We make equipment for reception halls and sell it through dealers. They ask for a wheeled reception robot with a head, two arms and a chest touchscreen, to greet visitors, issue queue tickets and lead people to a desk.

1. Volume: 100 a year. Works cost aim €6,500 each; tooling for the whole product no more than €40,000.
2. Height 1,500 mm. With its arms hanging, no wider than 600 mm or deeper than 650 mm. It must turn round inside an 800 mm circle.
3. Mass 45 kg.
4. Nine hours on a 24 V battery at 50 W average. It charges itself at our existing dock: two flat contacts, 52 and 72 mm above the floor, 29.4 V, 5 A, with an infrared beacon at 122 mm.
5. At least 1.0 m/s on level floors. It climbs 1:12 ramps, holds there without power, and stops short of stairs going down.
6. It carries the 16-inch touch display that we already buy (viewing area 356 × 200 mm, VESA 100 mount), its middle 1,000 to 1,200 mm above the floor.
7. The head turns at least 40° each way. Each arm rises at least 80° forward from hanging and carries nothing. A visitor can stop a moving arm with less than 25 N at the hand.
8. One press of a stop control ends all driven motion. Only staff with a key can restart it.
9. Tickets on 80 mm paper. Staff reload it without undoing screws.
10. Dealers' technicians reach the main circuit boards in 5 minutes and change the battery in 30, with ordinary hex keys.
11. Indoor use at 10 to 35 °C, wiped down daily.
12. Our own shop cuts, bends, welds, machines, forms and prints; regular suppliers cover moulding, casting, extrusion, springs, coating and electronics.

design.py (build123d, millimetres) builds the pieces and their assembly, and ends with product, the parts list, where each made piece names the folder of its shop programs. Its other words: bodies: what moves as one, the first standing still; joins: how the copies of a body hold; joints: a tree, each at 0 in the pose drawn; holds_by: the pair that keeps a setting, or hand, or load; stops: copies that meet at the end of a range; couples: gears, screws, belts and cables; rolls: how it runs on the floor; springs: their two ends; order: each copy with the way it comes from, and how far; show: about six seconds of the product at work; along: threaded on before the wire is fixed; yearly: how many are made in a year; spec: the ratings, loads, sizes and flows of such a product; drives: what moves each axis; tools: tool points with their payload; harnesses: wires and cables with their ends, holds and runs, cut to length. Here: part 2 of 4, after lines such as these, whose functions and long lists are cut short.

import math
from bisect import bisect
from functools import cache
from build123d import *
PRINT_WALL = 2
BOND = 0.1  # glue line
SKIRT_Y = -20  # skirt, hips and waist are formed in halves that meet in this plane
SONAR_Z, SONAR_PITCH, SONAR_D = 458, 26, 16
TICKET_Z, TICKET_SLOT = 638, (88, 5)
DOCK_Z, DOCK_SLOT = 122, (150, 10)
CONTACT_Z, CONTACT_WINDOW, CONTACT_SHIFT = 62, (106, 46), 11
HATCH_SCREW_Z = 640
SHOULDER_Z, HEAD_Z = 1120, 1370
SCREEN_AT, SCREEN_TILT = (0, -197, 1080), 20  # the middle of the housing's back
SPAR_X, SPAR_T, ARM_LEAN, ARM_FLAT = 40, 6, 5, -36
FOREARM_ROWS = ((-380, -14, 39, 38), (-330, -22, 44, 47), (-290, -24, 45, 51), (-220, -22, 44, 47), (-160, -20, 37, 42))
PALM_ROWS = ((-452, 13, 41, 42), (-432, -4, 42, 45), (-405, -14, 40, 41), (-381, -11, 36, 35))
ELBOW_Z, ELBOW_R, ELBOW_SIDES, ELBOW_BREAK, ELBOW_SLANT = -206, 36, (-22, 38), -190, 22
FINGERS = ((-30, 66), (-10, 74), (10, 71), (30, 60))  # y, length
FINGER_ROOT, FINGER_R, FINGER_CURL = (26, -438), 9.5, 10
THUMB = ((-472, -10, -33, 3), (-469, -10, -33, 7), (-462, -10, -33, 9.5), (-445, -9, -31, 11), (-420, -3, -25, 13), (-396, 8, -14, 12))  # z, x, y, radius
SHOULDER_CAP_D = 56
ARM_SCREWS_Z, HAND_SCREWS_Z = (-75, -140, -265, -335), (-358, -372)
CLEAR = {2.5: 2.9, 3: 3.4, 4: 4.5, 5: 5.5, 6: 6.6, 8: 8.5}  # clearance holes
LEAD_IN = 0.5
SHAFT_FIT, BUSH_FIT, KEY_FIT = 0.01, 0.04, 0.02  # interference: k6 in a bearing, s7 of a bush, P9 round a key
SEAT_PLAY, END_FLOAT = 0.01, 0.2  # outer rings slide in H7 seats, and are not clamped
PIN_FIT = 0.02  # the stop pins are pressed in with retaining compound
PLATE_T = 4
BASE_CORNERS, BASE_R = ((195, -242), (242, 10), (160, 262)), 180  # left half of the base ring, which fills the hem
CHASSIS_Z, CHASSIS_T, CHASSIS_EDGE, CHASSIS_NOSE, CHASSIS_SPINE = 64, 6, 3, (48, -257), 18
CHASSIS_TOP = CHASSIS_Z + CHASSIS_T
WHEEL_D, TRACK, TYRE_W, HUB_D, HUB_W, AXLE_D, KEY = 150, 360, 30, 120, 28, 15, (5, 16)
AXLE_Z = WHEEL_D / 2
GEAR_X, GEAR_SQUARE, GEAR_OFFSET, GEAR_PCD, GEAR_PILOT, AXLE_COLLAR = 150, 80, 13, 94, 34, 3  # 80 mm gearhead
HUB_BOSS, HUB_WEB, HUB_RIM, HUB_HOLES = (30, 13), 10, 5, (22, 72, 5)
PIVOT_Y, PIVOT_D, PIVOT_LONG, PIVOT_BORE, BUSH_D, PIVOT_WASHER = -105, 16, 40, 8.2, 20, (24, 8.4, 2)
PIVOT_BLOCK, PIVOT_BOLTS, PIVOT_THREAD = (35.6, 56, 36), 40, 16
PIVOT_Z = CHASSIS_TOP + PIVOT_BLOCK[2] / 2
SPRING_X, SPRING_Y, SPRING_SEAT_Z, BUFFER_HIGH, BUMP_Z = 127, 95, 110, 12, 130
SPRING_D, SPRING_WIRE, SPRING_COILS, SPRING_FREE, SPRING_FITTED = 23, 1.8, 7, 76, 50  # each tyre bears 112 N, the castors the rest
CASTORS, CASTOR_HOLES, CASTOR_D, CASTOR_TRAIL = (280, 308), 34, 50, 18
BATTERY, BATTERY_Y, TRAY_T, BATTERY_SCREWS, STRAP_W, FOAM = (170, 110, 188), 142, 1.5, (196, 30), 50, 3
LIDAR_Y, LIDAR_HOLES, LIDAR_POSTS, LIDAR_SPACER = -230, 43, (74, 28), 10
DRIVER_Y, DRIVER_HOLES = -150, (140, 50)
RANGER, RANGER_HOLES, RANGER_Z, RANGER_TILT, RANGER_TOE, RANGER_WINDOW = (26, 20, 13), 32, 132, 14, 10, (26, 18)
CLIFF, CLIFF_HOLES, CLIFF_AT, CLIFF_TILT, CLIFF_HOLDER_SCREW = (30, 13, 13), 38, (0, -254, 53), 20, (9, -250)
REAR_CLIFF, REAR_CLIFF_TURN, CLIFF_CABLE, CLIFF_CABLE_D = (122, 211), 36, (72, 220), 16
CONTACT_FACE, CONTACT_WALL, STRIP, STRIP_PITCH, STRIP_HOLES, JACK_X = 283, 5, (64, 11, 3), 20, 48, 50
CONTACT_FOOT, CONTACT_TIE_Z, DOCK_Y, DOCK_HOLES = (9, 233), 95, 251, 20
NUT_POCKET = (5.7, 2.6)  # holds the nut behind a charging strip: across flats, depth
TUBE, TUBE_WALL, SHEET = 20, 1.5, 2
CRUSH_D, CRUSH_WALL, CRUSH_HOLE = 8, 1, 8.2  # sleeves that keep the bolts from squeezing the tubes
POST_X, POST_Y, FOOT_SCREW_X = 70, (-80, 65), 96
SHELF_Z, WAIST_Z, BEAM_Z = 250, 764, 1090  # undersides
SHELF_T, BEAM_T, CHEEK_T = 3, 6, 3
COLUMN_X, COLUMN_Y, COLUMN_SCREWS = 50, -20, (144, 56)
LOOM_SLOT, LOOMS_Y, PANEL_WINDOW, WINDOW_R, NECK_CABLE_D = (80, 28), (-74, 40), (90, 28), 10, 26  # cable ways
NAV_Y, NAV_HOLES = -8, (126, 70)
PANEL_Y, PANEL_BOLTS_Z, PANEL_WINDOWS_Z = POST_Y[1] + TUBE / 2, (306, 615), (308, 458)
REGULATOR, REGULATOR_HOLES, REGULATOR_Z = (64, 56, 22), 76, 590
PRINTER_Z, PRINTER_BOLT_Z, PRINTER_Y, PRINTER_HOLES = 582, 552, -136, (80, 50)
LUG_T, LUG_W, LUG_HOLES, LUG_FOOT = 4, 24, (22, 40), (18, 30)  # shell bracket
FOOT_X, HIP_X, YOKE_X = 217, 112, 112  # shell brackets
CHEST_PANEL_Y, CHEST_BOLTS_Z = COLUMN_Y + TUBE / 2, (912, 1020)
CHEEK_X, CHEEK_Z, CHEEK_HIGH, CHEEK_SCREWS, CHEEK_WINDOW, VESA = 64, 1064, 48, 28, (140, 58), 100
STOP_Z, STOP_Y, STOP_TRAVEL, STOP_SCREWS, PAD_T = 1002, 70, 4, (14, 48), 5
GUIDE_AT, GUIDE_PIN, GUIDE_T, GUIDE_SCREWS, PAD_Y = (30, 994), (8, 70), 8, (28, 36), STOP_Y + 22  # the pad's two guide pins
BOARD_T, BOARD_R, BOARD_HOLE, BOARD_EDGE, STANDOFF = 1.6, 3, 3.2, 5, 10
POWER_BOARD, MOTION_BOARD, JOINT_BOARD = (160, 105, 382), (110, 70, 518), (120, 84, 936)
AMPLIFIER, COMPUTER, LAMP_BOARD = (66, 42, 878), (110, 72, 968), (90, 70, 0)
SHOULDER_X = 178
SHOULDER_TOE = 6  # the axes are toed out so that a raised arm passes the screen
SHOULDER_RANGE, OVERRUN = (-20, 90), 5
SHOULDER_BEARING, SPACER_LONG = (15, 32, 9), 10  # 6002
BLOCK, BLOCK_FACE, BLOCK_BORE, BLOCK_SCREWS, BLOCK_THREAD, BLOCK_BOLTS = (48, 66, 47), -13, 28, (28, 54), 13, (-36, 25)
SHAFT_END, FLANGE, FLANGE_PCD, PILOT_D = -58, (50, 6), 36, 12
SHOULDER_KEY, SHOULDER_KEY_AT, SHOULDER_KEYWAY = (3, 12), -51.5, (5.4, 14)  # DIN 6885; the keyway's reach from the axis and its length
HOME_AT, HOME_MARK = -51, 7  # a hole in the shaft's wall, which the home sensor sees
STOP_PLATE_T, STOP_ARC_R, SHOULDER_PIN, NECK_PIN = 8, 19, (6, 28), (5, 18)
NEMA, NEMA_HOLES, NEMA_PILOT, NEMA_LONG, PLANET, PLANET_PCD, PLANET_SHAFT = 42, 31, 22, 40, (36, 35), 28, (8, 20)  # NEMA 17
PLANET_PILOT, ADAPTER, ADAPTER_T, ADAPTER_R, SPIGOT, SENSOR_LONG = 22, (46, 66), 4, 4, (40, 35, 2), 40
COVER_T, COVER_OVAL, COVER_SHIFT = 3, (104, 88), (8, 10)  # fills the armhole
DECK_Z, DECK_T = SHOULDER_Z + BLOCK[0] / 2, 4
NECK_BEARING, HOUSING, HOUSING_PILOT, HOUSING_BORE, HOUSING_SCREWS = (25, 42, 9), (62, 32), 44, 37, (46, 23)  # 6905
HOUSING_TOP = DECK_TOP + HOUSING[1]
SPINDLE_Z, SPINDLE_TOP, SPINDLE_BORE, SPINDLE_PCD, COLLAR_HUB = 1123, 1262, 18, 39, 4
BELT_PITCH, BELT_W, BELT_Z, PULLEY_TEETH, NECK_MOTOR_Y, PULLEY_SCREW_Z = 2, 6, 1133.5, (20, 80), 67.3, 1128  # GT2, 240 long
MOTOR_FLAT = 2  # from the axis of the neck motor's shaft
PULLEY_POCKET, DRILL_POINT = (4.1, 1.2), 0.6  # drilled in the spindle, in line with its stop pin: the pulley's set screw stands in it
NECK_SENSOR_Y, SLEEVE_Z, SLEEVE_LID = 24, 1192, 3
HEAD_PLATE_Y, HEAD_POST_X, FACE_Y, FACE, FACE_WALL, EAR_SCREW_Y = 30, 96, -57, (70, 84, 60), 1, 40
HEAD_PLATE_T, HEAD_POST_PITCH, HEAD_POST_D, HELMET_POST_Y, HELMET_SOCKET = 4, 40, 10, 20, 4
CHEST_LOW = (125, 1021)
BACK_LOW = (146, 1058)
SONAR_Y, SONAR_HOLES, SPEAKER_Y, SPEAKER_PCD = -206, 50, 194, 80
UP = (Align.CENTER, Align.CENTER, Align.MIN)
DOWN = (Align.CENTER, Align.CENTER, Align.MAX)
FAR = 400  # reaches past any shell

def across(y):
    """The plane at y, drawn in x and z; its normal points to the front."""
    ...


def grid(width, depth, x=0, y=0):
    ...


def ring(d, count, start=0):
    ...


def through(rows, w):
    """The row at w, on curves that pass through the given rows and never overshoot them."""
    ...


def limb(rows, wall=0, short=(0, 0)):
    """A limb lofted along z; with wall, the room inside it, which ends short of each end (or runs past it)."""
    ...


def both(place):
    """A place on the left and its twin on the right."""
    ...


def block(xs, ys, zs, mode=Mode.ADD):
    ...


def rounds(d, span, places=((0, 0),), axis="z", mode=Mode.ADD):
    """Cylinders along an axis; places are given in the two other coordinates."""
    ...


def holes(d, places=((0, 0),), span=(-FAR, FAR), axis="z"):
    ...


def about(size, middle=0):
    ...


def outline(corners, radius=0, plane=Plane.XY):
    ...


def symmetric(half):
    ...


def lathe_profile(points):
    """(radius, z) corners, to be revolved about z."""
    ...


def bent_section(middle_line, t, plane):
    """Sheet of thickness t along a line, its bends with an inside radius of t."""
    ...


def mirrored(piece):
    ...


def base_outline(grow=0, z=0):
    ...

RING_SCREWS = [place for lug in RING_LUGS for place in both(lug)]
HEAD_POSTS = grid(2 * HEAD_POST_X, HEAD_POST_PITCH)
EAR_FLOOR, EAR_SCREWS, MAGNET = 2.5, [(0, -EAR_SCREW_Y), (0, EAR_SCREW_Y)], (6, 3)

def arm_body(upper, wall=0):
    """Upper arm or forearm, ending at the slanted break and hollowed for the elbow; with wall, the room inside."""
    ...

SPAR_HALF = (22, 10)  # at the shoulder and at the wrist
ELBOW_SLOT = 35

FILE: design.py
def arm_shell(upper, side):
    """Inner (-1) or outer (1) half. Screws pass from the inner half through the spar into the outer one."""
    screws = [(0, z) for z in (ARM_SCREWS_Z[:2] if upper else ARM_SCREWS_Z[2:])]
    with BuildPart() as room:
        add(arm_body(upper, PRINT_WALL))
        holes(10 if side < 0 else 8, screws, (side * SPAR_T / 2, side * FAR), "x")
    with BuildPart() as shell:
        add(arm_body(upper))
        add(room.part, mode=Mode.SUBTRACT)
        split(bisect_by=Plane.YZ.offset(side * 0.15), keep=Keep.TOP if side > 0 else Keep.BOTTOM)
        block(about(SPAR_T + 1), about(ELBOW_SLOT), about(120, ELBOW_Z), Mode.SUBTRACT)
        if side < 0:
            holes(CLEAR[3], screws, axis="x")
            holes(6.2, screws, (-FAR, -SPAR_T / 2 - 3), "x")
        else:
            holes(2.3, screws, (0, 16), "x")
        if upper:
            holes(SHOULDER_CAP_D + 0.6 if side > 0 else FLANGE[0] + 2, axis="x")
    return shell.part


def make_upper_arm_inner():
    return arm_shell(True, -1)


def make_upper_arm_outer():
    return arm_shell(True, 1)


def make_forearm_inner():
    return arm_shell(False, -1)


def make_forearm_outer():
    return arm_shell(False, 1)


def make_shoulder_cap():
    """Covers the flange screws; a magnet holds it to the end of the shaft."""
    with BuildPart() as cap:
        rounds(SHOULDER_CAP_D, (0, FAR), axis="x")
        add(arm_body(True, PRINT_WALL), mode=Mode.SUBTRACT)
        rounds(10, (SPAR_T / 2 + 0.3, FAR), axis="x")
        add(arm_body(True), mode=Mode.INTERSECT)
        holes(MAGNET[0] + 0.2, span=(0, SPAR_T / 2 + MAGNET[1]), axis="x")
    return cap.part


def make_elbow():
    with BuildPart() as elbow:
        for wall, mode in ((0, Mode.ADD), (PRINT_WALL, Mode.SUBTRACT)):
            with BuildPart(mode=mode) as barrel:
                rounds(2 * (ELBOW_R - wall), (ELBOW_SIDES[0] + wall, ELBOW_SIDES[1] - wall), axis="x")
                fillet(barrel.edges().filter_by(GeomType.CIRCLE), 20 - wall)
        block(about(SPAR_T + 2 * BOND), about(ELBOW_SLOT), about(FAR), Mode.SUBTRACT)
        holes(10, span=(-FAR, 0), axis="x")  # lets the powder out
    return elbow.part


def digit(rows):
    """A finger lofted through rows of z, x, y and radius."""
    with BuildPart() as finger:
        for k in range(13):
            z, x, y, radius = through(rows, rows[-1][0] + (rows[0][0] - rows[-1][0]) * math.sin(1.45 * k / 12) / math.sin(1.45))
            with BuildSketch(Plane.XY.offset(z)):
                with Locations((x, y)):
                    Circle(radius)
        loft()
    return finger.part


@cache
def make_hand_left():
    x, z = FINGER_ROOT
    with BuildPart() as hand:
        add(limb(PALM_ROWS))
        for y, long in FINGERS:
            tip = z - long
            add(digit(((tip, x - FINGER_CURL, y, 3), (tip + 3, x - FINGER_CURL + 1, y, 6.5), (tip + 10, x - FINGER_CURL + 4, y, 8.5), (z - long / 2, x + 3, y, FINGER_R), (z, x - 2, 0.9 * y, 8.5))))
        add(digit(THUMB))
        add(limb(PALM_ROWS, PRINT_WALL + 0.5, (18, 6)), mode=Mode.SUBTRACT)
        block((SPAR_T / 2, SPAR_T / 2 + 9), about(20), (PALM_ROWS[-1][0] - 1, HAND_SCREWS_Z[0] + 7))
        holes(2.3, [(0, z) for z in HAND_SCREWS_Z], axis="x")
        holes(12, [(21, 0)], about(18, PALM_ROWS[-1][0]))  # lets the powder out
    return hand.part


def make_hand_right():
    return mirrored(make_hand_left())


SPAR_BOLTS, SPAR_SCREWS = ring(FLANGE_PCD, 4, 45 + ARM_LEAN), [(0, z) for z in ARM_SCREWS_Z + HAND_SCREWS_Z]


def make_arm_spar():
    wrist = FOREARM_ROWS[0][0] + 1
    with BuildPart() as spar:
        extrude(outline(symmetric([(SPAR_HALF[1], wrist), (SPAR_HALF[0], 0)]), 3, Plane.YZ), amount=SPAR_T / 2, both=True)
        rounds(FLANGE[0] + 2, about(SPAR_T), axis="x")
        holes(PILOT_D + 0.3, axis="x")
        holes(CLEAR[5], SPAR_BOLTS, axis="x")
        holes(CLEAR[3], SPAR_SCREWS, axis="x")
    return spar.part


# ================================================================ base: all but the charging contacts hidden by the skirt
CASTOR_PLACES = grid(*CASTORS)
PIVOT_X = GEAR_X - PIVOT_LONG / 2
PIVOT_SCREWS = grid(2 * PIVOT_X, PIVOT_BOLTS, y=PIVOT_Y)
FRAME_SCREWS = [place for y in POST_Y for place in both((FOOT_SCREW_X, y))]
STAND_SCREW, STAND_FOOT = (9, -8), 3
RANGER_ON_STAND = Location((0, 0, RANGER_Z - CHASSIS_TOP), (90 + RANGER_TILT, 0, 0))
CLIFF_PLACE = Location(CLIFF_AT, (90 + CLIFF_TILT, 0, 0))


def stand_place(s):
    """A ranger stands over each front castor, turned a little outward; s is 1 on the left and -1 on the right."""
    return Location((s * CASTORS[0] / 2, -CASTORS[1] / 2, CHASSIS_TOP), (0, 0, s * RANGER_TOE))


def ranger_place(s):
    return stand_place(s) * RANGER_ON_STAND


STAND_SCREWS = [tuple((stand_place(s) * Pos(*p)).position)[:2] for s in (1, -1) for p in both(STAND_SCREW)]


def lug_screws(x, parting):
    return [place for y in LUG_FOOT for place in both((x, parting + y))]


def window(size, places, radius, plane=Plane.XY):
    """Rounded openings right through a piece."""
    with BuildSketch(plane) as sketch:
        with Locations(places):
            RectangleRounded(*size, radius)
    extrude(sketch.sketch, amount=FAR, both=True, mode=Mode.SUBTRACT)


def plate(size, t, radius=4, at=(0, 0)):
    extrude(outline([(at[0] + x, at[1] + y) for x, y in symmetric([(size[0] / 2, -size[1] / 2), (size[0] / 2, size[1] / 2)])], radius), amount=t, dir=(0, 0, 1))


def make_chassis_plate():
    bay = [(CHASSIS_SPINE / 2, 46), (GEAR_X - 4, 46), (GEAR_X - 4, 80), (TRACK / 2 + 20, 80)]
    with BuildPart() as chassis:
        extrude(base_outline(CHASSIS_EDGE), amount=CHASSIS_T, dir=(0, 0, 1))
        extrude(outline(symmetric([CHASSIS_NOSE, (CHASSIS_NOSE[0] + 20, CHASSIS_NOSE[1] + 30)]), 6), amount=CHASSIS_T, dir=(0, 0, 1))
        for s in (-1, 1):
            extrude(outline([(s * x, y) for x, y in bay] + [(s * x, -y) for x, y in bay[::-1]], 4), amount=CHASSIS_T, both=True, mode=Mode.SUBTRACT)
        holes(6, FRAME_SCREWS)
        countersunk(5, PIVOT_SCREWS, 0, 180)
        holes(5, [place for x, y in CASTOR_PLACES for place in grid(CASTOR_HOLES, CASTOR_HOLES, x, y)] + grid(*BATTERY_SCREWS, y=BATTERY_Y))
        holes(4, RING_SCREWS + STAND_SCREWS + grid(*LIDAR_POSTS, y=LIDAR_Y) + grid(*DRIVER_HOLES, y=DRIVER_Y) + lug_screws(FOOT_X, SKIRT_Y) + both(CONTACT_FOOT))
        holes(3, [place for x, y in ring(CLIFF_HOLES, 2, -REAR_CLIFF_TURN) for place in both((REAR_CLIFF[0] + x, REAR_CLIFF[1] + y))])
        holes(CLEAR[3], both(CLIFF_HOLDER_SCREW))
        holes(CLEAR[8], both((SPRING_X, SPRING_Y)))
        holes(CLIFF_CABLE_D, both(CLIFF_CABLE))
    return chassis.part


def pilot_holes(place, pitch, d, deep):
    """For the two tapping screws of a sensor that lies on the face at place."""
    with Locations([place * Pos(x, 0) for x in about(pitch)]):
        Cylinder(d / 2, deep, align=DOWN, mode=Mode.SUBTRACT)


def make_ranger_stand():
    low, high = (tuple((RANGER_ON_STAND * Pos(0, v)).position)[1:] for v in about(RANGER[1]))
    toe, back = STAND_SCREW[1] - 6, 8
    with BuildPart() as stand:
        extrude(outline([(toe, 0), (back, 0), (back, high[1]), high, low, (low[0], STAND_FOOT), (toe, STAND_FOOT)], plane=Plane.YZ), amount=RANGER_HOLES / 2 + 4, both=True)
        extrude(outline([(toe, STAND_FOOT), (low[0], STAND_FOOT), (low[0], low[1] - 10)], plane=Plane.YZ), amount=1.5, both=True)
        holes(CLEAR[4], both(STAND_SCREW))
        pilot_holes(RANGER_ON_STAND, RANGER_HOLES, 1.7, 12)
    return stand.part


def make_cliff_holder():
    """A wedge under the nose of the chassis; it aims the cliff sensor through the slot in the hem."""
    _, y, z = CLIFF_AT
    slope, low, back = math.tan(math.radians(CLIFF_TILT)), z - CLIFF[1] / 2, BASE_CORNERS[0][1] - 2
    with BuildPart() as holder:
        extrude(outline([(back, low), (back, CHASSIS_Z), *((y - (h - z) * slope, h) for h in (CHASSIS_Z, low))], plane=Plane.YZ), amount=CLIFF_HOLES / 2 + 5, both=True)
        holes(2.3, both(CLIFF_HOLDER_SCREW), (CHASSIS_Z - 9, CHASSIS_Z))
        pilot_holes(CLIFF_PLACE, CLIFF_HOLES, 2.3, 14)
    return holder.part


GEAR_SCREWS = [(y, z + GEAR_OFFSET) for y, z in ring(GEAR_PCD, 4, 45)]


@cache
def make_swing_arm_left():
    """Origin: the axle, at the gearhead's face. The tab at the rear takes the spring."""
    pivot, seat = PIVOT_Z - AXLE_Z, SPRING_SEAT_Z - AXLE_Z
    tab, root, top = about(34, SPRING_Y), seat + PLATE_T + 6, GEAR_OFFSET + 44
    with BuildPart() as arm:
        with BuildSketch(Plane.YZ) as side:
            add(outline([(PIVOT_Y - 14, pivot - 14), (-62, pivot - 14), (-44, top - 88), (44, top - 88), (60, root + 4), (tab[0], root + 4), (tab[0], root - 2), (tab[1], root - 2),
                         (tab[1], root + 26), (tab[0], root + 26), (44, top), (-44, top), (PIVOT_Y - 14, pivot + 14)]))
            fillet([v for v in side.vertices() if abs(v.Y - root + 2) > 0.1], 4)
        extrude(amount=PLATE_T, dir=(1, 0, 0))
        extrude(bent_section([(PLATE_T / 2, root), (PLATE_T / 2, seat - PLATE_T / 2), (SPRING_X - GEAR_X - 16, seat - PLATE_T / 2)], PLATE_T, across(SPRING_Y)), amount=17, both=True)
        window((13, 20), [(SPRING_X - GEAR_X, SPRING_Y)], 6)
        holes(GEAR_PILOT + 0.3, axis="x")
        holes(CLEAR[6], GEAR_SCREWS, axis="x")
        holes(PIVOT_BORE, [(PIVOT_Y, pivot)], axis="x")
    return arm.part


def make_swing_arm_right():
    return mirrored(make_swing_arm_left())


def make_pivot_block():
    low = CHASSIS_TOP - PIVOT_Z
    with BuildPart() as pivot:
        block(about(PIVOT_BLOCK[0]), about(PIVOT_BLOCK[1]), (low, low + PIVOT_BLOCK[2]))
        fillet(pivot.edges().filter_by(Axis.X), 2)
        holes(BUSH_D, axis="x")
        chamfer(pivot.edges().filter_by(GeomType.CIRCLE).group_by(SortBy.RADIUS)[-1], LEAD_IN)
        for d, deep in ((4.2, PIVOT_BLOCK[2]), (5, PIVOT_THREAD)):
            holes(d, [(0, y) for y in about(PIVOT_BOLTS)], (low, low + deep))
    return pivot.part


PIVOT_JOURNAL = PIVOT_D - 0.04
SLEEVE_PROFILE = [(PIVOT_BORE / 2, 0), (PIVOT_JOURNAL / 2, 0, 0.3), (PIVOT_JOURNAL / 2, PIVOT_LONG, 0.3), (PIVOT_BORE / 2, PIVOT_LONG)]


def make_pivot_sleeve():
    """An M8 bolt clamps the swing arm to its end, at 130 MPa; it turns in the bushes with 0.4 of end float."""
    with BuildPart() as sleeve:
        turned(SLEEVE_PROFILE)
    return sleeve.part


def chamfered(corners):
    """A turned profile of (radius, z); a corner with a third number is broken by so much."""
    points = []
    for before, corner, after in zip([corners[-1], *corners], corners, [*corners[1:], corners[0]]):
        for other in (before, after) if len(corner) > 2 else (None,):
            share = corner[2] / math.dist(other[:2], corner[:2]) if other else 0
            points.append(tuple(c + (o - c) * share for c, o in zip(corner[:2], (other or corner)[:2])))
    return points


def turned(corners):
    revolve(lathe_profile(chamfered(corners)), Axis.Z)


HUB_FLOOR, HUB_LONG = HUB_BOSS[1] + HUB_WEB, HUB_BOSS[1] + HUB_W
HUB_BORE, KEYWAY_TO = AXLE_D, AXLE_D / 2 + 2.3  # DIN 6885 keyway for a 5 x 5 key
HUB_PROFILE = [(HUB_BORE / 2, 0, LEAD_IN), (HUB_BOSS[0] / 2, 0, LEAD_IN), (HUB_BOSS[0] / 2, HUB_BOSS[1]), (HUB_D / 2, HUB_BOSS[1], 1), (HUB_D / 2, HUB_LONG, 1),
               (HUB_D / 2 - HUB_RIM, HUB_LONG, LEAD_IN), (HUB_D / 2 - HUB_RIM, HUB_FLOOR), (HUB_BORE / 2, HUB_FLOOR)]


def make_wheel_hub():
    with BuildPart() as hub:
        turned(HUB_PROFILE)
        holes(HUB_HOLES[0], ring(*HUB_HOLES[1:]))
        block((0, KEYWAY_TO), about(KEY[0]), (0, HUB_FLOOR), Mode.SUBTRACT)
    return hub.part


ROD_TOP = SPRING_SEAT_Z + SPRING_FITTED - CHASSIS_TOP
ROD_THREAD = (-18, -3)
ROD_PROFILE = [(0, ROD_THREAD[0]), (4, ROD_THREAD[0], 0.8), (4, 0), (6, 0), (6, BUMP_Z - CHASSIS_TOP), (9, BUMP_Z - CHASSIS_TOP, LEAD_IN), (9, ROD_TOP), (13, ROD_TOP), (13, ROD_TOP + 8, LEAD_IN), (0, ROD_TOP + 8)]
TOMMY_D = 4.2


def make_spring_rod():
    """Guides the spring, which bears under its head; its step is the bump stop. A bar in the cross hole holds it against the nut."""
    with BuildPart() as rod:
        turned(ROD_PROFILE)
        holes(TOMMY_D, [(0, ROD_TOP + 4)], axis="x")
    return rod.part


def make_suspension_spring():
    return tube(SPRING_D, SPRING_D - 2 * SPRING_WIRE, SPRING_FITTED)


def make_battery_tray():
    half = BATTERY[1] / 2 + 0.2 + TRAY_T / 2
    with BuildPart() as tray:
        extrude(bent_section([(-half, 24), (-half, TRAY_T / 2), (half, TRAY_T / 2), (half, 24)], TRAY_T, Plane.YZ), amount=BATTERY_SCREWS[0] / 2 + 9, both=True)
        holes(CLEAR[5], grid(*BATTERY_SCREWS))
    return tray.part


def make_battery_strap():
    half, top = BATTERY[0] / 2 + 0.2 + TRAY_T / 2, BATTERY[2] + 0.7 * FOAM + TRAY_T / 2
    with BuildPart() as strap:
        extrude(bent_section(symmetric([(BATTERY_SCREWS[0] / 2 + 9, TRAY_T / 2), (half, TRAY_T / 2), (half, top)]), TRAY_T, Plane.XZ), amount=STRAP_W / 2, both=True)
        holes(CLEAR[5], grid(*BATTERY_SCREWS))
    return strap.part


def make_battery_pad():
    with BuildPart() as pad:
        plate((BATTERY[0] - 20, STRAP_W - 4), FOAM)
    return pad.part


def make_lidar_plate():
    with BuildPart() as level:
        plate((LIDAR_POSTS[0] + 14, 56), SHEET, 6)
        holes(CLEAR[4], grid(*LIDAR_POSTS))
        holes(CLEAR[2.5], grid(LIDAR_HOLES, LIDAR_HOLES))
    return level.part


STRIP_SCREWS = grid(STRIP_HOLES, STRIP_PITCH, y=CONTACT_Z)


def make_contact_block():
    """Fills the window at the rear of the hem; carries the charging strips, the charger socket and the dock receiver."""
    with BuildPart() as holder:
        with BuildSketch(across(CONTACT_FACE)):
            with Locations((CONTACT_SHIFT, CONTACT_Z)):
                RectangleRounded(CONTACT_WINDOW[0] - 2, CONTACT_WINDOW[1] - 2, 5)
        extrude(amount=CONTACT_WALL)
        block(about(32), (CONTACT_FOOT[1] - 8, CONTACT_FACE - 1), (CHASSIS_TOP, CHASSIS_TOP + 8))
        block(about(32), (DOCK_Y - 8, DOCK_Y), (CHASSIS_TOP, DOCK_Z + 8))
        holes(CLEAR[4], both(CONTACT_FOOT))
        holes(CLEAR[3], STRIP_SCREWS, axis="y")
        with BuildSketch(across(CONTACT_FACE)):
            with Locations(STRIP_SCREWS):
                RegularPolygon(NUT_POCKET[0] / 2, 6, major_radius=False)
        extrude(amount=NUT_POCKET[1], mode=Mode.SUBTRACT)
        holes(8.2, [(JACK_X, CONTACT_Z)], axis="y")
        holes(2.3, both((DOCK_HOLES / 2, DOCK_Z)), axis="y")
        window((7, 3), [(0, z) for z in about(9, CONTACT_TIE_Z)], 1, Plane.XZ)
    return holder.part


SINK_D = {3: 6.8, 5: 11.3}  # for ISO 10642 heads


def countersunk(d, places, z, turned_over=0):
    with Locations([Location((x, y, z), (turned_over, 0, 0)) for x, y in places]):
        CounterSinkHole(CLEAR[d] / 2, SINK_D[d] / 2, counter_sink_angle=90)


def make_charging_strip():
    with BuildPart() as strip:
        plate(STRIP[:2], STRIP[2], 2)
        countersunk(3, both((STRIP_HOLES / 2, 0)), STRIP[2])
    return strip.part


# ================================================================ frame
POST_Z, COLUMN_Z, TUBE_R = CHASSIS_TOP + PLATE_T, WAIST_Z + 2 * PLATE_T, 2.5


def square_tube(low, high, bolts):
    with BuildPart() as post:
        with BuildSketch():
            RectangleRounded(TUBE, TUBE, TUBE_R)
            RectangleRounded(TUBE - 2 * TUBE_WALL, TUBE - 2 * TUBE_WALL, TUBE_R - TUBE_WALL, mode=Mode.SUBTRACT)
        extrude(amount=high - low)
        holes(CLEAR[5], [(0, z - low) for z in bolts], axis="y")
        holes(CRUSH_HOLE, [(0, z - low) for z in bolts], (0, TUBE), "y")
    return post.part


def make_crush_sleeve():
    return tube(CRUSH_D, CRUSH_D - 2 * CRUSH_WALL, TUBE - TUBE_WALL)


def make_front_post():
    return square_tube(POST_Z, WAIST_Z, [PRINTER_BOLT_Z])


def make_rear_post():
    return square_tube(POST_Z, WAIST_Z, PANEL_BOLTS_Z)


def make_column():
    return square_tube(COLUMN_Z, BEAM_Z, CHEST_BOLTS_Z + about(CHEEK_SCREWS, CHEEK_Z))


def make_foot_bar():
    with BuildPart() as bar:
        plate((2 * FOOT_SCREW_X + 20, 30), PLATE_T)
        holes(CLEAR[6], both((FOOT_SCREW_X, 0)))
    return bar.part


def make_shelf():
    x, front, rear = POST_X - TUBE / 2, POST_Y[0] + TUBE / 2, POST_Y[1] - TUBE / 2
    with BuildPart() as shelf:
        extrude(outline(symmetric([(x, front - 16), (x, front), (x + 16, front), (x + 16, rear), (x, rear), (x, rear + 16)]), 1), amount=SHELF_T, dir=(0, 0, 1))
        window((80, 70), [(0, NAV_Y)], 10)
        holes(3, grid(*NAV_HOLES, y=NAV_Y))
    return shelf.part


def make_waist_plate():
    x, wing = POST_X + 16, HIP_X + LUG_W / 2
    with BuildPart() as waist:
        extrude(outline(symmetric([(x, POST_Y[0] - 16), (wing, SKIRT_Y - 6), (wing, SKIRT_Y + 40), (x, POST_Y[1] + 16)]), 8), amount=PLATE_T, dir=(0, 0, 1))
        window(LOOM_SLOT, [(0, y) for y in LOOMS_Y], WINDOW_R)
        holes(CLEAR[5], grid(*COLUMN_SCREWS, y=COLUMN_Y))
        holes(4, lug_screws(HIP_X, SKIRT_Y))
    return waist.part


def make_column_foot():
    with BuildPart() as foot:
        plate((COLUMN_SCREWS[0] + 20, COLUMN_SCREWS[1] + 20), PLATE_T, 8)
        holes(CLEAR[5], grid(*COLUMN_SCREWS))
    return foot.part


def shoulder_frame(s):
    """x along the shoulder axis, at the side of the chest; s is 1 on the left and -1 on the right."""
    return Location((s * SHOULDER_X, 0, SHOULDER_Z), (0, 0, s * SHOULDER_TOE))


BLOCK_BOLT_PLACES = [tuple((shoulder_frame(s) * Pos(s * BLOCK_BOLTS[0], v * BLOCK_BOLTS[1])).position)[:2] for s in (1, -1) for v in (-1, 1)]


def make_shoulder_beam():
    with BuildPart() as beam:
        extrude(outline(symmetric([(164, -40), (164, 32), (50, 32), (24, STOP_SCREWS[1] + 10)]), 6), amount=BEAM_T, dir=(0, 0, 1))
        holes(NECK_CABLE_D)
        holes(8, [(0, NECK_SENSOR_Y)])
        holes(5, BLOCK_BOLT_PLACES)
        holes(4, both(STOP_SCREWS))
        window((36, 36), both((92, -4)), 8)
    return beam.part


def make_neck_deck():
    with BuildPart() as deck:
        extrude(outline(symmetric([(156, -40), (156, 38), (44, 38), (27, NECK_MOTOR_Y + 25)]), 6), amount=DECK_T, dir=(0, 0, 1))
        holes(HOUSING_PILOT + 0.3)
        holes(CLEAR[5], BLOCK_BOLT_PLACES)
        holes(4, grid(*HOUSING_SCREWS) + lug_screws(YOKE_X, 0))
        window((36, 44), both((62, 0)), 8)
        with BuildSketch():  # the motor slides in these to tension the belt
            with Locations(grid(NEMA_HOLES, NEMA_HOLES, y=NECK_MOTOR_Y)):
                SlotCenterToCenter(3, CLEAR[3], rotation=90)
            with Locations((0, NECK_MOTOR_Y)):
                SlotCenterToCenter(3, NEMA_PILOT + 0.4, rotation=90)
        extrude(amount=DECK_T, mode=Mode.SUBTRACT)
    return deck.part


def make_shell_bracket():
    with BuildPart() as bracket:
        extrude(bent_section([(0, LUG_HOLES[1] + 8), (0, LUG_T / 2), (LUG_FOOT[1] + 7, LUG_T / 2)], LUG_T, Plane.YZ), amount=LUG_W / 2, both=True)
        holes(CLEAR[4], [(0, y) for y in LUG_FOOT])
        holes(CLEAR[4], [(0, LUG_HOLES[0])], axis="y")
        holes(4, [(0, LUG_HOLES[1])], axis="y")
    return bracket.part


def board_holes(board):
    """One in each corner; the long power board has two more."""
    wide, high = (size - 2 * BOARD_EDGE for size in board[:2])
    return grid(wide, high, y=board[2]) + [(0, z) for z in about(high, board[2]) if board[0] == POWER_BOARD[0]]


STANDOFF_D, CLINCH_D = 4.2, 5.4


def tie_slots(places, wide=3):
    """Pairs of slots; a cable tie goes round the bridge between them."""
    window((wide, 7), [(x + dx, z) for x, z in places for dx in (-4, 4)], 1, Plane.XZ)


PANEL_TIES = [(x, z) for x in (-90, 90) for z in (320, 460, 580)]
CHEST_TIES = [(x, 1040) for x in (-95, -22, 22, 95)]
COMPUTER_TIES = [(12, 1046), (30, 1046)]
REGULATOR_SCREWS = both((REGULATOR_HOLES / 2, REGULATOR_Z))


def make_electronics_panel():
    with BuildPart() as panel:
        extrude(outline(symmetric([(100, SHELF_Z + 20), (100, HATCH_SCREW_Z + 12)]), 8, Plane.XZ), amount=SHEET, dir=(0, 1, 0))  # passes over the battery strap
        window(PANEL_WINDOW, [(0, z) for z in PANEL_WINDOWS_Z], WINDOW_R, Plane.XZ)
        tie_slots(PANEL_TIES)
        holes(CLEAR[5], [place for z in PANEL_BOLTS_Z for place in both((POST_X, z))], axis="y")
        holes(STANDOFF_D, board_holes(POWER_BOARD) + board_holes(MOTION_BOARD), axis="y")
        holes(CLINCH_D, [(0, HATCH_SCREW_Z), *REGULATOR_SCREWS], axis="y")
    return panel.part


def column_bolts(heights):
    return [place for z in heights for place in both((COLUMN_X, z))]


def make_chest_panel():
    with BuildPart() as panel:
        extrude(outline(symmetric([(66, 888), (66, 985), (CHEST_LOW[0] + 11, CHEST_LOW[1] - 9), (BACK_LOW[0] + 11, BACK_LOW[1] - 12), (BACK_LOW[0] + 11, BEAM_Z - 4)]), 6, Plane.XZ), amount=SHEET, dir=(0, 1, 0))
        window((66, 30), [(0, 1008)], 10, Plane.XZ)
        window((50, 40), [(0, BEAM_Z - 6)], 10, Plane.XZ)
        tie_slots(CHEST_TIES)
        holes(CLEAR[5], column_bolts(CHEST_BOLTS_Z + about(CHEEK_SCREWS, CHEEK_Z)), axis="y")
        holes(STANDOFF_D, board_holes(JOINT_BOARD), axis="y")
        holes(CLEAR[4], both(CHEST_LOW), axis="y")
        holes(CLINCH_D, both(BACK_LOW), axis="y")
    return panel.part


def make_computer_plate():
    with BuildPart() as panel:
        extrude(outline(symmetric([(62, 852), (62, CHEST_BOLTS_Z[1] + 10), (40, CHEST_BOLTS_Z[1] + 10), (40, 1056)]), 6, Plane.XZ), amount=SHEET, dir=(0, -1, 0))
        tie_slots(COMPUTER_TIES)
        holes(CLEAR[5], column_bolts(CHEST_BOLTS_Z), axis="y")
        holes(STANDOFF_D, board_holes(COMPUTER) + board_holes(AMPLIFIER), axis="y")
    return panel.part

def make_printer_shelf():
    back = POST_Y[0] - TUBE / 2 - PRINTER_Y
    with BuildPart() as shelf:
        extrude(bent_section([(back - SHEET / 2, PRINTER_BOLT_Z - PRINTER_Z - 24), (back - SHEET / 2, -SHEET / 2), (-34, -SHEET / 2)], SHEET, Plane.YZ), amount=POST_X + 10, both=True)
        extrude(outline(symmetric([(52, -34), (POST_X + 10, 20), (POST_X + 10, back)])), amount=FAR, both=True, mode=Mode.INTERSECT)
        holes(CLEAR[3], grid(*PRINTER_HOLES))
        holes(CLEAR[5], both((POST_X, PRINTER_BOLT_Z - PRINTER_Z)), axis="y")
    return shelf.part


def make_stop_bracket():
    """Origin: the middle of the 22 mm panel hole, on the rear face."""
    top = BEAM_Z + BEAM_T + LUG_T / 2 - STOP_Z
    with BuildPart() as bracket:
        extrude(bent_section([(STOP_SCREWS[1] - 8 - STOP_Y, top), (-LUG_T / 2, top), (-LUG_T / 2, -GUIDE_SCREWS[1] / 2 - 8)], LUG_T, Plane.YZ), amount=22, both=True)
        holes(22.3, axis="y")
        holes(4, grid(*GUIDE_SCREWS), axis="y")
        holes(CLEAR[4], both((STOP_SCREWS[0], STOP_SCREWS[1] - STOP_Y)))
    return bracket.part


SCREEN_PLACE = Location(SCREEN_AT, (90 - SCREEN_TILT, 0, 0))


@cache
def make_screen_cheek_left():
    """One side of the screen bracket: a flange on the column, a web through the chest, and a flange with half of the VESA 100 pattern."""
    rear, inner, half, stub = COLUMN_Y - TUBE / 2, COLUMN_X - 10, VESA / 2 + 10, 14
    screen = Plane(SCREEN_PLACE)
    edge = [tuple(screen.from_local_coords((0, v, w)))[1:] for v, w in ((half, -stub), (half, -8), (-half, -8), (-half, -stub))]
    low, high = about(CHEEK_HIGH, CHEEK_Z)
    with BuildPart() as cheek:
        extrude(bent_section([(inner, rear - CHEEK_T / 2), (CHEEK_X, rear - CHEEK_T / 2), (CHEEK_X, rear - stub)], CHEEK_T, Plane.XY.offset(CHEEK_Z)), amount=CHEEK_HIGH / 2, both=True)
        extrude(bent_section([(inner, -CHEEK_T / 2), (CHEEK_X, -CHEEK_T / 2), (CHEEK_X, -stub)], CHEEK_T, Plane(SCREEN_PLACE * Rot(90, 0, 0))), amount=half, both=True)
        extrude(outline([(rear - 8, low), (rear - 8, high), (SCREEN_AT[1] + 26, high), *edge, (SCREEN_AT[1] + 10, low)], plane=Plane.YZ.offset(CHEEK_X)), amount=CHEEK_T / 2, both=True)
        holes(6.4, column_bolts(about(CHEEK_SCREWS, CHEEK_Z)), (rear - CHEEK_T, rear), "y")
        with Locations([SCREEN_PLACE * Pos(VESA / 2, v) for v in about(VESA)]):
            Cylinder(CLEAR[4] / 2, 3 * CHEEK_T, mode=Mode.SUBTRACT)
    return cheek.part


def make_screen_cheek_right():
    return mirrored(make_screen_cheek_left())


# ================================================================ shoulder drive: z runs outward along the axis, y to the rear
BLOCK_BACK = BLOCK_FACE - BLOCK[2]
GEARBOX_FACE = BLOCK_BACK - ADAPTER_T
SPIGOT_D, SPIGOT_RECESS = SPIGOT[0] - 0.05, SPIGOT[2] + 0.5
SEAT_DEEP = 2 * SHOULDER_BEARING[2] + SPACER_LONG + END_FLOAT
FLANGE_FACE = SPAR_X - SPAR_T / 2
SHOULDER_GROOVE, NECK_GROOVE = (14.3, 1.1), (23.9, 1.3)  # DIN 471 grooves: diameter, width
SHAFT_BORE_DEEP, STOP_PIN_AT = 20, BLOCK_FACE + STOP_PLATE_T / 2 + 0.5
SHOULDER_JOURNAL, SHOULDER_SEAT = SHOULDER_BEARING[0] + SHAFT_FIT, SHOULDER_BEARING[1] + SEAT_PLAY
NECK_JOURNAL, NECK_SEAT = NECK_BEARING[0] + SHAFT_FIT, NECK_BEARING[1] + SEAT_PLAY
SHAFT_NOSE, NOSE_END = SHOULDER_BEARING[0] - 0.1, BLOCK_FACE - SEAT_DEEP - LEAD_IN  # beyond the groove the shaft passes the bearings freely
SHAFT_PROFILE = [(0, SHAFT_END), (SHAFT_NOSE / 2, SHAFT_END, LEAD_IN), (SHAFT_NOSE / 2, NOSE_END), (SHOULDER_JOURNAL / 2, NOSE_END + LEAD_IN),
                 (SHOULDER_JOURNAL / 2, BLOCK_FACE - END_FLOAT), (10, BLOCK_FACE - END_FLOAT), (10, FLANGE_FACE - FLANGE[1]),
                 (FLANGE[0] / 2, FLANGE_FACE - FLANGE[1], LEAD_IN), (FLANGE[0] / 2, FLANGE_FACE, LEAD_IN), (PILOT_D / 2, FLANGE_FACE), (PILOT_D / 2, FLANGE_FACE + SPAR_T, LEAD_IN), (0, FLANGE_FACE + SPAR_T)]


def make_shoulder_block():
    with BuildPart() as housing:
        block(about(BLOCK[0]), about(BLOCK[1]), (BLOCK_BACK, BLOCK_FACE))
        fillet(housing.edges().filter_by(Axis.Z), 2)
        holes(SHOULDER_SEAT, span=(BLOCK_FACE - SEAT_DEEP, BLOCK_FACE))
        chamfer(housing.edges().filter_by(GeomType.CIRCLE).group_by(SortBy.RADIUS)[-1].sort_by(Axis.Z)[-1], LEAD_IN)
        holes(SPIGOT[0], span=(BLOCK_BACK, BLOCK_BACK + SPIGOT_RECESS))
        chamfer(housing.edges().filter_by(GeomType.CIRCLE).group_by(SortBy.RADIUS)[-1].sort_by(Axis.Z)[0], LEAD_IN)
        holes(BLOCK_BORE)
        holes(4, grid(*BLOCK_SCREWS), (BLOCK_FACE - BLOCK_THREAD, BLOCK_FACE))
        holes(4, grid(*BLOCK_SCREWS), (BLOCK_BACK, BLOCK_BACK + BLOCK_THREAD))
        holes(CLEAR[5], [(v * BLOCK_BOLTS[1], BLOCK_BOLTS[0]) for v in (-1, 1)], axis="x")
        holes(8, [(0, HOME_AT)], (0, FAR), "y")  # M8 x 1, for the home sensor
    return housing.part


def make_shoulder_shaft():
    groove = BLOCK_FACE - SEAT_DEEP
    with BuildPart() as shaft:
        turned(SHAFT_PROFILE)
        add(Pos(0, 0, groove - SHOULDER_GROOVE[1]) * tube(20, SHOULDER_GROOVE[0], SHOULDER_GROOVE[1]), mode=Mode.SUBTRACT)
        holes(PLANET_SHAFT[0], span=(SHAFT_END, SHAFT_END + SHAFT_BORE_DEEP))
        block((0, SHOULDER_KEYWAY[0]), about(SHOULDER_KEY[0]), (SHAFT_END, SHAFT_END + SHOULDER_KEYWAY[1]), Mode.SUBTRACT)
        holes(HOME_MARK, [(0, HOME_AT)], (0, FAR), "y")
        holes(SHOULDER_PIN[0] - PIN_FIT, [(0, STOP_PIN_AT)], axis="y")
        holes(5, ring(FLANGE_PCD, 4, 45))
    return shaft.part


def tube(outside, inside, long):
    with BuildPart() as sleeve:
        rounds(outside, (0, long))
        holes(inside)
    return sleeve.part


def spacer_profile(bearing):
    """Its hub lies between the inner rings, so that no pressing force passes the balls; its rim centres it in the seat until the shaft is in."""
    bore, hub, rim = bearing[0] / 2 + 0.1, bearing[0] / 2 + 2.5, bearing[1] / 2 - 0.3
    return [(bore, 0), (hub, 0), (hub, 1), (rim, 1), (rim, SPACER_LONG - 1), (hub, SPACER_LONG - 1), (hub, SPACER_LONG), (bore, SPACER_LONG)]


def make_shoulder_spacer():
    with BuildPart() as spacer:
        turned(spacer_profile(SHOULDER_BEARING))
    return spacer.part


def make_stop_plate():
    """Keeps the bearings in the block. The shaft's pin runs in its arc, which ends past each end of the range. Turned over on the right."""
    first, last = 90 - SHOULDER_RANGE[1] - OVERRUN, 90 - SHOULDER_RANGE[0] + OVERRUN
    with BuildPart() as stop:
        plate(BLOCK[:2], STOP_PLATE_T)
        holes(BLOCK_BORE)
        with Locations(Rot(0, 0, first)):
            Cylinder(STOP_ARC_R, STOP_PLATE_T, last - first, align=None, mode=Mode.SUBTRACT)
        with Locations(Rot(0, 0, first), Rot(0, 0, last)):  # the pin meets these ends along its side
            Box(STOP_ARC_R, SHOULDER_PIN[0], STOP_PLATE_T, align=(Align.MIN, Align.CENTER, Align.MIN), mode=Mode.SUBTRACT)
        holes(CLEAR[4], grid(*BLOCK_SCREWS))
    return stop.part


def make_shoulder_cover():
    """Closes the armhole against fingers. Turned over on the right."""
    with BuildPart() as cover:
        with BuildSketch():
            with Locations(COVER_SHIFT):
                SlotOverall(*COVER_OVAL)
        extrude(amount=COVER_T)
        holes(39)
        holes(CLEAR[4], grid(*BLOCK_SCREWS))
    return cover.part


def make_motor_adapter():
    """Its bore takes the gearbox's pilot and its spigot enters the block, so that the two shafts are in line."""
    with BuildPart() as adapter:
        plate(ADAPTER, ADAPTER_T, ADAPTER_R)
        rounds(SPIGOT_D, (0, ADAPTER_T + SPIGOT[2]))
        holes(SPIGOT[1], span=(ADAPTER_T, FAR))
        holes(PLANET_PILOT)
        chamfer(adapter.edges().filter_by(GeomType.CIRCLE).group_by(Axis.Z)[0].sort_by(SortBy.RADIUS)[-1], LEAD_IN)
        holes(CLEAR[4], grid(*BLOCK_SCREWS))
        holes(CLEAR[3], ring(PLANET_PCD, 4, 45))
    return adapter.part


# ================================================================ neck
HOUSING_PROFILE = [(HOUSING_BORE / 2, -2), (HOUSING_PILOT / 2, -2, LEAD_IN), (HOUSING_PILOT / 2, 0), (HOUSING[0] / 2, 0, LEAD_IN), (HOUSING[0] / 2, HOUSING[1], LEAD_IN),
                   (NECK_SEAT / 2, HOUSING[1], LEAD_IN), (NECK_SEAT / 2, HOUSING[1] - SEAT_DEEP), (HOUSING_BORE / 2, HOUSING[1] - SEAT_DEEP)]
SPINDLE_ENDS = (SPINDLE_Z - HOUSING_TOP, SPINDLE_TOP - HOUSING_TOP)
PULLEY_SEAT = NECK_BEARING[0] - 0.03
POCKET_Y = NECK_BEARING[0] / 2 - PULLEY_POCKET[1]
SPINDLE_PROFILE = [(SPINDLE_BORE / 2, SPINDLE_ENDS[0], 1), (PULLEY_SEAT / 2, SPINDLE_ENDS[0], LEAD_IN), (PULLEY_SEAT / 2, -SEAT_DEEP - LEAD_IN), (NECK_JOURNAL / 2, -SEAT_DEEP),
                   (NECK_JOURNAL / 2, -END_FLOAT), (15, -END_FLOAT), (17, 2), (17, SPINDLE_ENDS[1] - 8),
                   (FLANGE[0] / 2, SPINDLE_ENDS[1] - 8, LEAD_IN), (FLANGE[0] / 2, SPINDLE_ENDS[1], LEAD_IN), (SPINDLE_BORE / 2, SPINDLE_ENDS[1], 1)]
NECK_PIN_Z = COLLAR_HUB + 3


def make_neck_housing():
    with BuildPart() as housing:
        turned(HOUSING_PROFILE)
        holes(CLEAR[4], grid(*HOUSING_SCREWS))
    return housing.part


def make_neck_spacer():
    with BuildPart() as spacer:
        turned(spacer_profile(NECK_BEARING))
    return spacer.part


def make_neck_spindle():
    """Origin: the top of the housing. Its pin stops against the heads of the two rear housing screws, 5 degrees past the range."""
    pocket_z, pocket_r = PULLEY_SCREW_Z - HOUSING_TOP, PULLEY_POCKET[0] / 2
    with BuildPart() as spindle:
        turned(SPINDLE_PROFILE)
        add(Pos(0, 0, -SEAT_DEEP - NECK_GROOVE[1]) * tube(30, NECK_GROOVE[0], NECK_GROOVE[1]), mode=Mode.SUBTRACT)
        holes(NECK_PIN[0] - PIN_FIT, [(0, NECK_PIN_Z)], (0, FAR), "y")
        holes(PULLEY_POCKET[0], [(0, pocket_z)], (POCKET_Y, FAR), "y")
        with Locations(Location((0, POCKET_Y, pocket_z), (90, 0, 0))):
            Cone(pocket_r, 0, DRILL_POINT * pocket_r, align=UP, mode=Mode.SUBTRACT)
        holes(4, ring(SPINDLE_PCD, 4, 45))
    return spindle.part


HEAD_FLOOR = SPINDLE_TOP + SLEEVE_LID - HEAD_Z
HEAD_TIES = [(-14, -62), (14, -62)]


def make_head_bracket():
    y, z, wing = HEAD_PLATE_Y + HEAD_PLATE_T / 2, HEAD_FLOOR + HEAD_PLATE_T / 2, HEAD_POST_PITCH / 2 + 9
    with BuildPart() as bracket:
        extrude(bent_section([(-26, z), (y, z), (y, FAR)], HEAD_PLATE_T, Plane.YZ), amount=FAR, both=True)
        extrude(outline(symmetric([(28, -FAR), (28, HEAD_FLOOR + 22), (HEAD_POST_X + 9, -wing), (HEAD_POST_X + 9, wing), (48, 42)]), 5, Plane.XZ), amount=FAR, both=True, mode=Mode.INTERSECT)
        holes(SPINDLE_BORE + 4)
        holes(CLEAR[4], ring(SPINDLE_PCD, 4, 45))
        holes(CLEAR[4], HEAD_POSTS, axis="y")
        holes(STANDOFF_D, board_holes(LAMP_BOARD), axis="y")
        tie_slots(HEAD_TIES, HEAD_PLATE_T)
    return bracket.part


# ================================================================ circuit boards, bare
def bare_board(board):
    with BuildPart() as laminate:
        plate(board[:2], BOARD_T, BOARD_R)
        holes(BOARD_HOLE, board_holes((*board[:2], 0)))
    return laminate.part


def make_power_board():
    return bare_board(POWER_BOARD)


def make_motion_board():
    return bare_board(MOTION_BOARD)


def make_joint_board():
    return bare_board(JOINT_BOARD)


def make_amplifier_board():
    return bare_board(AMPLIFIER)


def make_lamp_board():
    return bare_board(LAMP_BOARD)


# ================================================================ standard parts
# Heads: diameter, height, key.
HEADS = {"ISO7380": {2.5: (4.7, 1.4, 1.5), 3: (5.7, 1.65, 2), 4: (7.6, 2.2, 2.5), 5: (9.5, 2.75, 3), 6: (10.5, 3.3, 4)},
         "ISO4762": {4: (7, 4, 3), 5: (8.5, 5, 4), 6: (10, 6, 5), 8: (13, 8, 6)},
         "TAPPING": {2.2: (4.2, 1.83, 1.5), 2.9: (5.5, 2.41, 2), 3.9: (7.4, 3.24, 2.5)}}
NUTS = {3: (5.5, 2.4, 4), 5: (8, 4.7, 6.2), 8: (13, 6.8, 9.2)}  # across flats, hexagon, over the locking ring


def hexagon(flats, span, mode=Mode.ADD):
    with BuildSketch(Plane.XY.offset(span[0])) as sketch:
        RegularPolygon(flats / 2, 6, major_radius=False)
    extrude(sketch.sketch, amount=span[1] - span[0], mode=mode)


def screw(standard, d, long):
    head, high, key = HEADS[standard][d]
    crown = [(head / 2, high)] if standard == "ISO4762" else [(head / 2, 0.3 * high), (0.42 * head, 0.7 * high), (0.3 * head, high)]
    with BuildPart() as part:
        turned([(0, -long), (d / 2, -long, 0.12 * d), (d / 2, 0), (head / 2, 0), *crown, (0, high)])
        hexagon(key, (0.45 * high, high), Mode.SUBTRACT)
    return part.part


def countersunk_screw(d, long):
    key, deep = {3: (2, 1.3), 5: (3, 1.9)}[d]
    with BuildPart() as part:
        turned([(0, -long), (d / 2, -long, 0.1 * d), (d / 2, -0.62 * d), (1.12 * d, 0), (0, 0)])
        hexagon(key, (-deep, 0), Mode.SUBTRACT)
    return part.part


def set_screw(d, long):
    with BuildPart() as part:
        turned([(0, -long), (d / 2, -long, 0.12 * d), (d / 2, 0), (0, 0)])
        hexagon(d / 2, (-d / 2, 0), Mode.SUBTRACT)
    return part.part


def nut(d, flats, high, overall=0):
    with BuildPart() as part:
        hexagon(flats, (0, high))
        rounds(0.9 * flats, (0, max(high, overall)))
        holes(d)
    return part.part


def clinch_nut(d, shank, body):
    with BuildPart() as part:
        turned([(d / 2, -0.9), (shank / 2, -0.9), (shank / 2, 0), (body / 2, 0), (body / 2, 2), (d / 2, 2)])
    return part.part


def pin(d, long):
    with BuildPart() as part:
        turned([(0, 0), (d / 2, 0, 0.2), (d / 2, long, 0.2), (0, long)])
    return part.part


def circlip(groove, outside):
    with BuildPart() as part:
        add(tube(outside, groove[0], groove[1] - 0.1))
        block(about(3), (0, -FAR), about(4), Mode.SUBTRACT)
    return part.part


def bearing_ring(size, outer):
    bore, outside, wide = size
    race = bore + 0.32 * (outside - bore)
    return tube(outside, race + 0.1, wide) if outer else tube(race, bore, wide)


def make_pivot_bush():
    with BuildPart() as bush:
        turned([(PIVOT_D / 2, -12), ((BUSH_D + BUSH_FIT) / 2, -12, LEAD_IN), ((BUSH_D + BUSH_FIT) / 2, 0), (BUSH_D / 2 + 2, 0), (BUSH_D / 2 + 2, 2), (PIVOT_D / 2, 2, 0.3)])
    return bush.part


def parallel_key(size, shaft_d, z, tight=0):
    """DIN 6885 B, on the +x side of its shaft; with tight, the P9 keyway that takes it."""
    with BuildPart() as key:
        block(about(size[0], shaft_d / 2 - size[0] / 10), about(size[0] - tight), about(size[1], z))
    return key.part


def make_wheel_key(tight=0):
    return parallel_key(KEY, AXLE_D, AXLE_COLLAR + HUB_FLOOR / 2, tight)


def make_shoulder_key(tight=0):
    return parallel_key(SHOULDER_KEY, PLANET_SHAFT[0], SHOULDER_KEY_AT - GEARBOX_FACE, tight)


def make_tyre():
    with BuildPart() as tyre:
        rounds(WHEEL_D, about(TYRE_W))
        fillet(tyre.edges().filter_by(GeomType.CIRCLE), 5)
        holes(HUB_D)
    return tyre.part


def grommet(hole_d, t):
    r = hole_d / 2
    with BuildPart() as part:
        turned([(r - 2, -1.5), (r + 1, -1.5, 0.8), (r + 1, 0), (r, 0), (r, t), (r + 2, t), (r + 2, t + 1.5), (r - 2, t + 1.5)])
    return part.part


def edge_trim(opening, t):
    """Rubber channel round an opening that cables pass."""
    with BuildPart() as trim:
        for grow, past, mode in ((1.8, 0.8, Mode.ADD), (-0.8, 1, Mode.SUBTRACT)):
            with BuildSketch():
                RectangleRounded(opening[0] + 2 * grow, opening[1] + 2 * grow, WINDOW_R + grow)
            extrude(amount=t / 2 + past, both=True, mode=mode)
        with BuildSketch():
            Rectangle(FAR, FAR)
            RectangleRounded(*opening, WINDOW_R, mode=Mode.SUBTRACT)
        extrude(amount=t / 2, both=True, mode=Mode.SUBTRACT)
    return trim.part


PULLEY_D = [teeth * BELT_PITCH / math.pi - 0.51 for teeth in PULLEY_TEETH]


def pulley(d, bore, hub, screw_d):
    """Origin: the level of its set screw."""
    low = BELT_Z - PULLEY_SCREW_Z - 0.5
    high = low + BELT_W + 1
    with BuildPart() as part:
        rounds(hub, (-4, low))
        rounds(d, (low, high))
        rounds(d + 4, (low - 1, low))
        rounds(d + 4, (high, high + 1))
        holes(bore + 0.01)
        holes(screw_d, span=(0, FAR), axis="y")
    return part.part


def make_neck_belt():
    lean = math.asin((PULLEY_D[1] - PULLEY_D[0]) / 2 / NECK_MOTOR_Y)
    with BuildPart() as belt:
        with BuildSketch():
            for back, mode in ((0.63, Mode.ADD), (0, Mode.SUBTRACT)):
                small, large = (d / 2 + back for d in PULLEY_D)
                near, far = both((large * math.cos(lean), large * math.sin(lean))), both((small * math.cos(lean), NECK_MOTOR_Y + small * math.sin(lean)))
                with BuildLine():
                    ThreePointArc(near[0], (0, -large), near[1])
                    ThreePointArc(far[0], (0, NECK_MOTOR_Y + small), far[1])
                    Line(near[0], far[0])
                    Line(near[1], far[1])
                make_face(mode=mode)
        extrude(amount=BELT_W)
    return belt.part


# ================================================================ bought units
CASTOR_T = 2.5
CASTOR_TOP = CHASSIS_Z - CASTOR_T
GEARMOTOR_LONG = (45, 50, 42)  # gearhead, motor, cover over brake and encoder


def make_castor_plate():
    with BuildPart() as top:
        plate((46, 46), CASTOR_T)
        rounds(34, (-5, 0))
        rounds(8, (-9, 0))
        rounds(14, (-11, -8.2))
        holes(CLEAR[5], grid(CASTOR_HOLES, CASTOR_HOLES))
    return top.part


def make_castor_fork():
    axle = CASTOR_D / 2 - CASTOR_TOP
    with BuildPart() as fork:
        extrude(outline([(-11, -6), (16, -6), (CASTOR_TRAIL + 8, axle - 6), (CASTOR_TRAIL - 5, axle - 6)], plane=Plane.YZ), amount=12, both=True)
        block(about(20), about(FAR), (-FAR, -8.1), Mode.SUBTRACT)
        rounds(34, (-8.1, -5.1))
        rounds(6, about(24), [(CASTOR_TRAIL, axle)], "x")
        holes(8.1, span=(-9, 0))
    return fork.part


def make_castor_wheel():
    with BuildPart() as wheel:
        rounds(CASTOR_D, about(19.6), axis="x")
        fillet(wheel.edges().filter_by(GeomType.CIRCLE), 4)
        holes(6.1, axis="x")
    return wheel.part


def make_wheel_gearmotor():
    """z outward along the shaft, x up."""
    gear, motor, cover = GEARMOTOR_LONG
    with BuildPart() as case:
        block(about(GEAR_SQUARE, GEAR_OFFSET), about(GEAR_SQUARE), (-gear - 8, 0))
        fillet(case.edges().filter_by(Axis.Z), 6)
        rounds(76, (-gear - motor, -gear), [(GEAR_OFFSET, 0)])
        rounds(56, (-gear - motor - cover, -gear), [(GEAR_OFFSET, 0)])
        rounds(GEAR_PILOT, (0, 2))
        holes(20.1, span=(-24, 2))
        holes(6, [(z, y) for y, z in GEAR_SCREWS], (-16, 0))
    return case.part


def make_wheel_shaft():
    end = AXLE_COLLAR + HUB_FLOOR - 1
    with BuildPart() as shaft:
        turned([(0, -23.9), (10, -23.9), (10, AXLE_COLLAR), (AXLE_D / 2 - 0.01, AXLE_COLLAR), (AXLE_D / 2 - 0.01, end, LEAD_IN), (0, end)])
        add(make_wheel_key(KEY_FIT), mode=Mode.SUBTRACT)
        holes(6, span=(end - 14, end))
    return shaft.part


def stepper_case(face):
    """A NEMA 17 body behind z = face, with its socket toward +y."""
    extrude(outline(chamfered([(x, y, 4) for x, y in symmetric([(NEMA / 2, -NEMA / 2), (NEMA / 2, NEMA / 2)])]), plane=Plane.XY.offset(face)), amount=NEMA_LONG, dir=(0, 0, -1))
    block(about(16), (0, NEMA / 2 + 6), (face - NEMA_LONG + 1, face - NEMA_LONG + 9))


def make_shoulder_gearmotor():
    with BuildPart() as case:
        stepper_case(-PLANET[1])
        rounds(PLANET[0], (-PLANET[1], 0))
        rounds(PLANET_PILOT - 0.04, (0, 2))
        holes(PLANET_SHAFT[0] + 0.1, span=(-16, 2))
        holes(3, ring(PLANET_PCD, 4, 45), (-8, 0))
    return case.part


def motor_shaft(d, long):
    turned([(0, -15.9), (d / 2 - 0.01, -15.9), (d / 2 - 0.01, long, 0.3), (0, long)])


def make_shoulder_gearmotor_shaft():
    with BuildPart() as shaft:
        motor_shaft(*PLANET_SHAFT)
        add(make_shoulder_key(KEY_FIT), mode=Mode.SUBTRACT)
    return shaft.part


def make_neck_motor_shaft():
    with BuildPart() as shaft:
        motor_shaft(5, 24)
        block(about(FAR), (MOTOR_FLAT, FAR), (6, FAR), Mode.SUBTRACT)
    return shaft.part


def make_neck_motor():
    with BuildPart() as case:
        stepper_case(0)
        rounds(NEMA_PILOT, (0, 2))
        holes(5.1, span=(-16, 2))
        holes(3, grid(NEMA_HOLES, NEMA_HOLES), (-6, 0))
    return case.part


def make_battery():
    with BuildPart() as battery:
        Box(*BATTERY, align=UP)
        fillet(battery.edges(), 4)
    return battery.part


def flanged_unit(size, pattern, d):
    with BuildPart() as unit:
        plate(size[:2], size[2], 3)
        plate((pattern[0] + 2.5 * d, pattern[1] + 3 * d), 2, 2)
        holes(CLEAR[d], set(grid(*pattern)))
    return unit.part


DRIVER, NAV, PRINTER = (124, 80, 30), (112, 100, 40), (104, 84, 78)


def make_lidar():
    with BuildPart() as lidar:
        plate((55.5, 55.5), 28, 6)
        rounds(52, (28, 51))
        fillet(lidar.edges().sort_by(Axis.Z)[-1], 3)
        holes(2.5, grid(LIDAR_HOLES, LIDAR_HOLES), (0, 6))
    return lidar.part


def make_ticket_printer():
    with BuildPart() as printer:
        plate(PRINTER[:2], PRINTER[2])
        block(about(TICKET_SLOT[0]), (0, -PRINTER[1] / 2 - 8), about(10, TICKET_Z - PRINTER_Z))
        block(about(82), (-30, -FAR), about(2, TICKET_Z - PRINTER_Z), Mode.SUBTRACT)
        holes(3, grid(*PRINTER_HOLES), (0, 8))
    return printer.part


def make_sonar():
    with BuildPart() as sonar:
        block(about(SONAR_HOLES + 6), (0, BOARD_T), about(20))
        rounds(SONAR_D, (-14, 0), both((SONAR_PITCH / 2, 0)), "y")
        block(about(12), (0, 8), about(6))
        holes(2.5, both((SONAR_HOLES / 2, 0)), axis="y")
    return sonar.part


def make_dock_receiver():
    with BuildPart() as receiver:
        block(about(DOCK_SLOT[0]), (0, 14), about(22))
        fillet(receiver.edges().filter_by(Axis.Z).group_by(Axis.Y)[-1], 8)
        holes(CLEAR[3], both((DOCK_HOLES / 2, 0)), axis="y")
        holes(7, both((DOCK_HOLES / 2, 0)), (2, 14), "y")
    return receiver.part


def make_charger_socket():
    with BuildPart() as jack:
        turned([(0, -13), (3.25, -13), (3.25, -10), (4, -10), (4, 0), (5, 0), (5, 2), (2.8, 2), (2.8, -8), (1, -8), (1, 1), (0, 1)])
    return jack.part
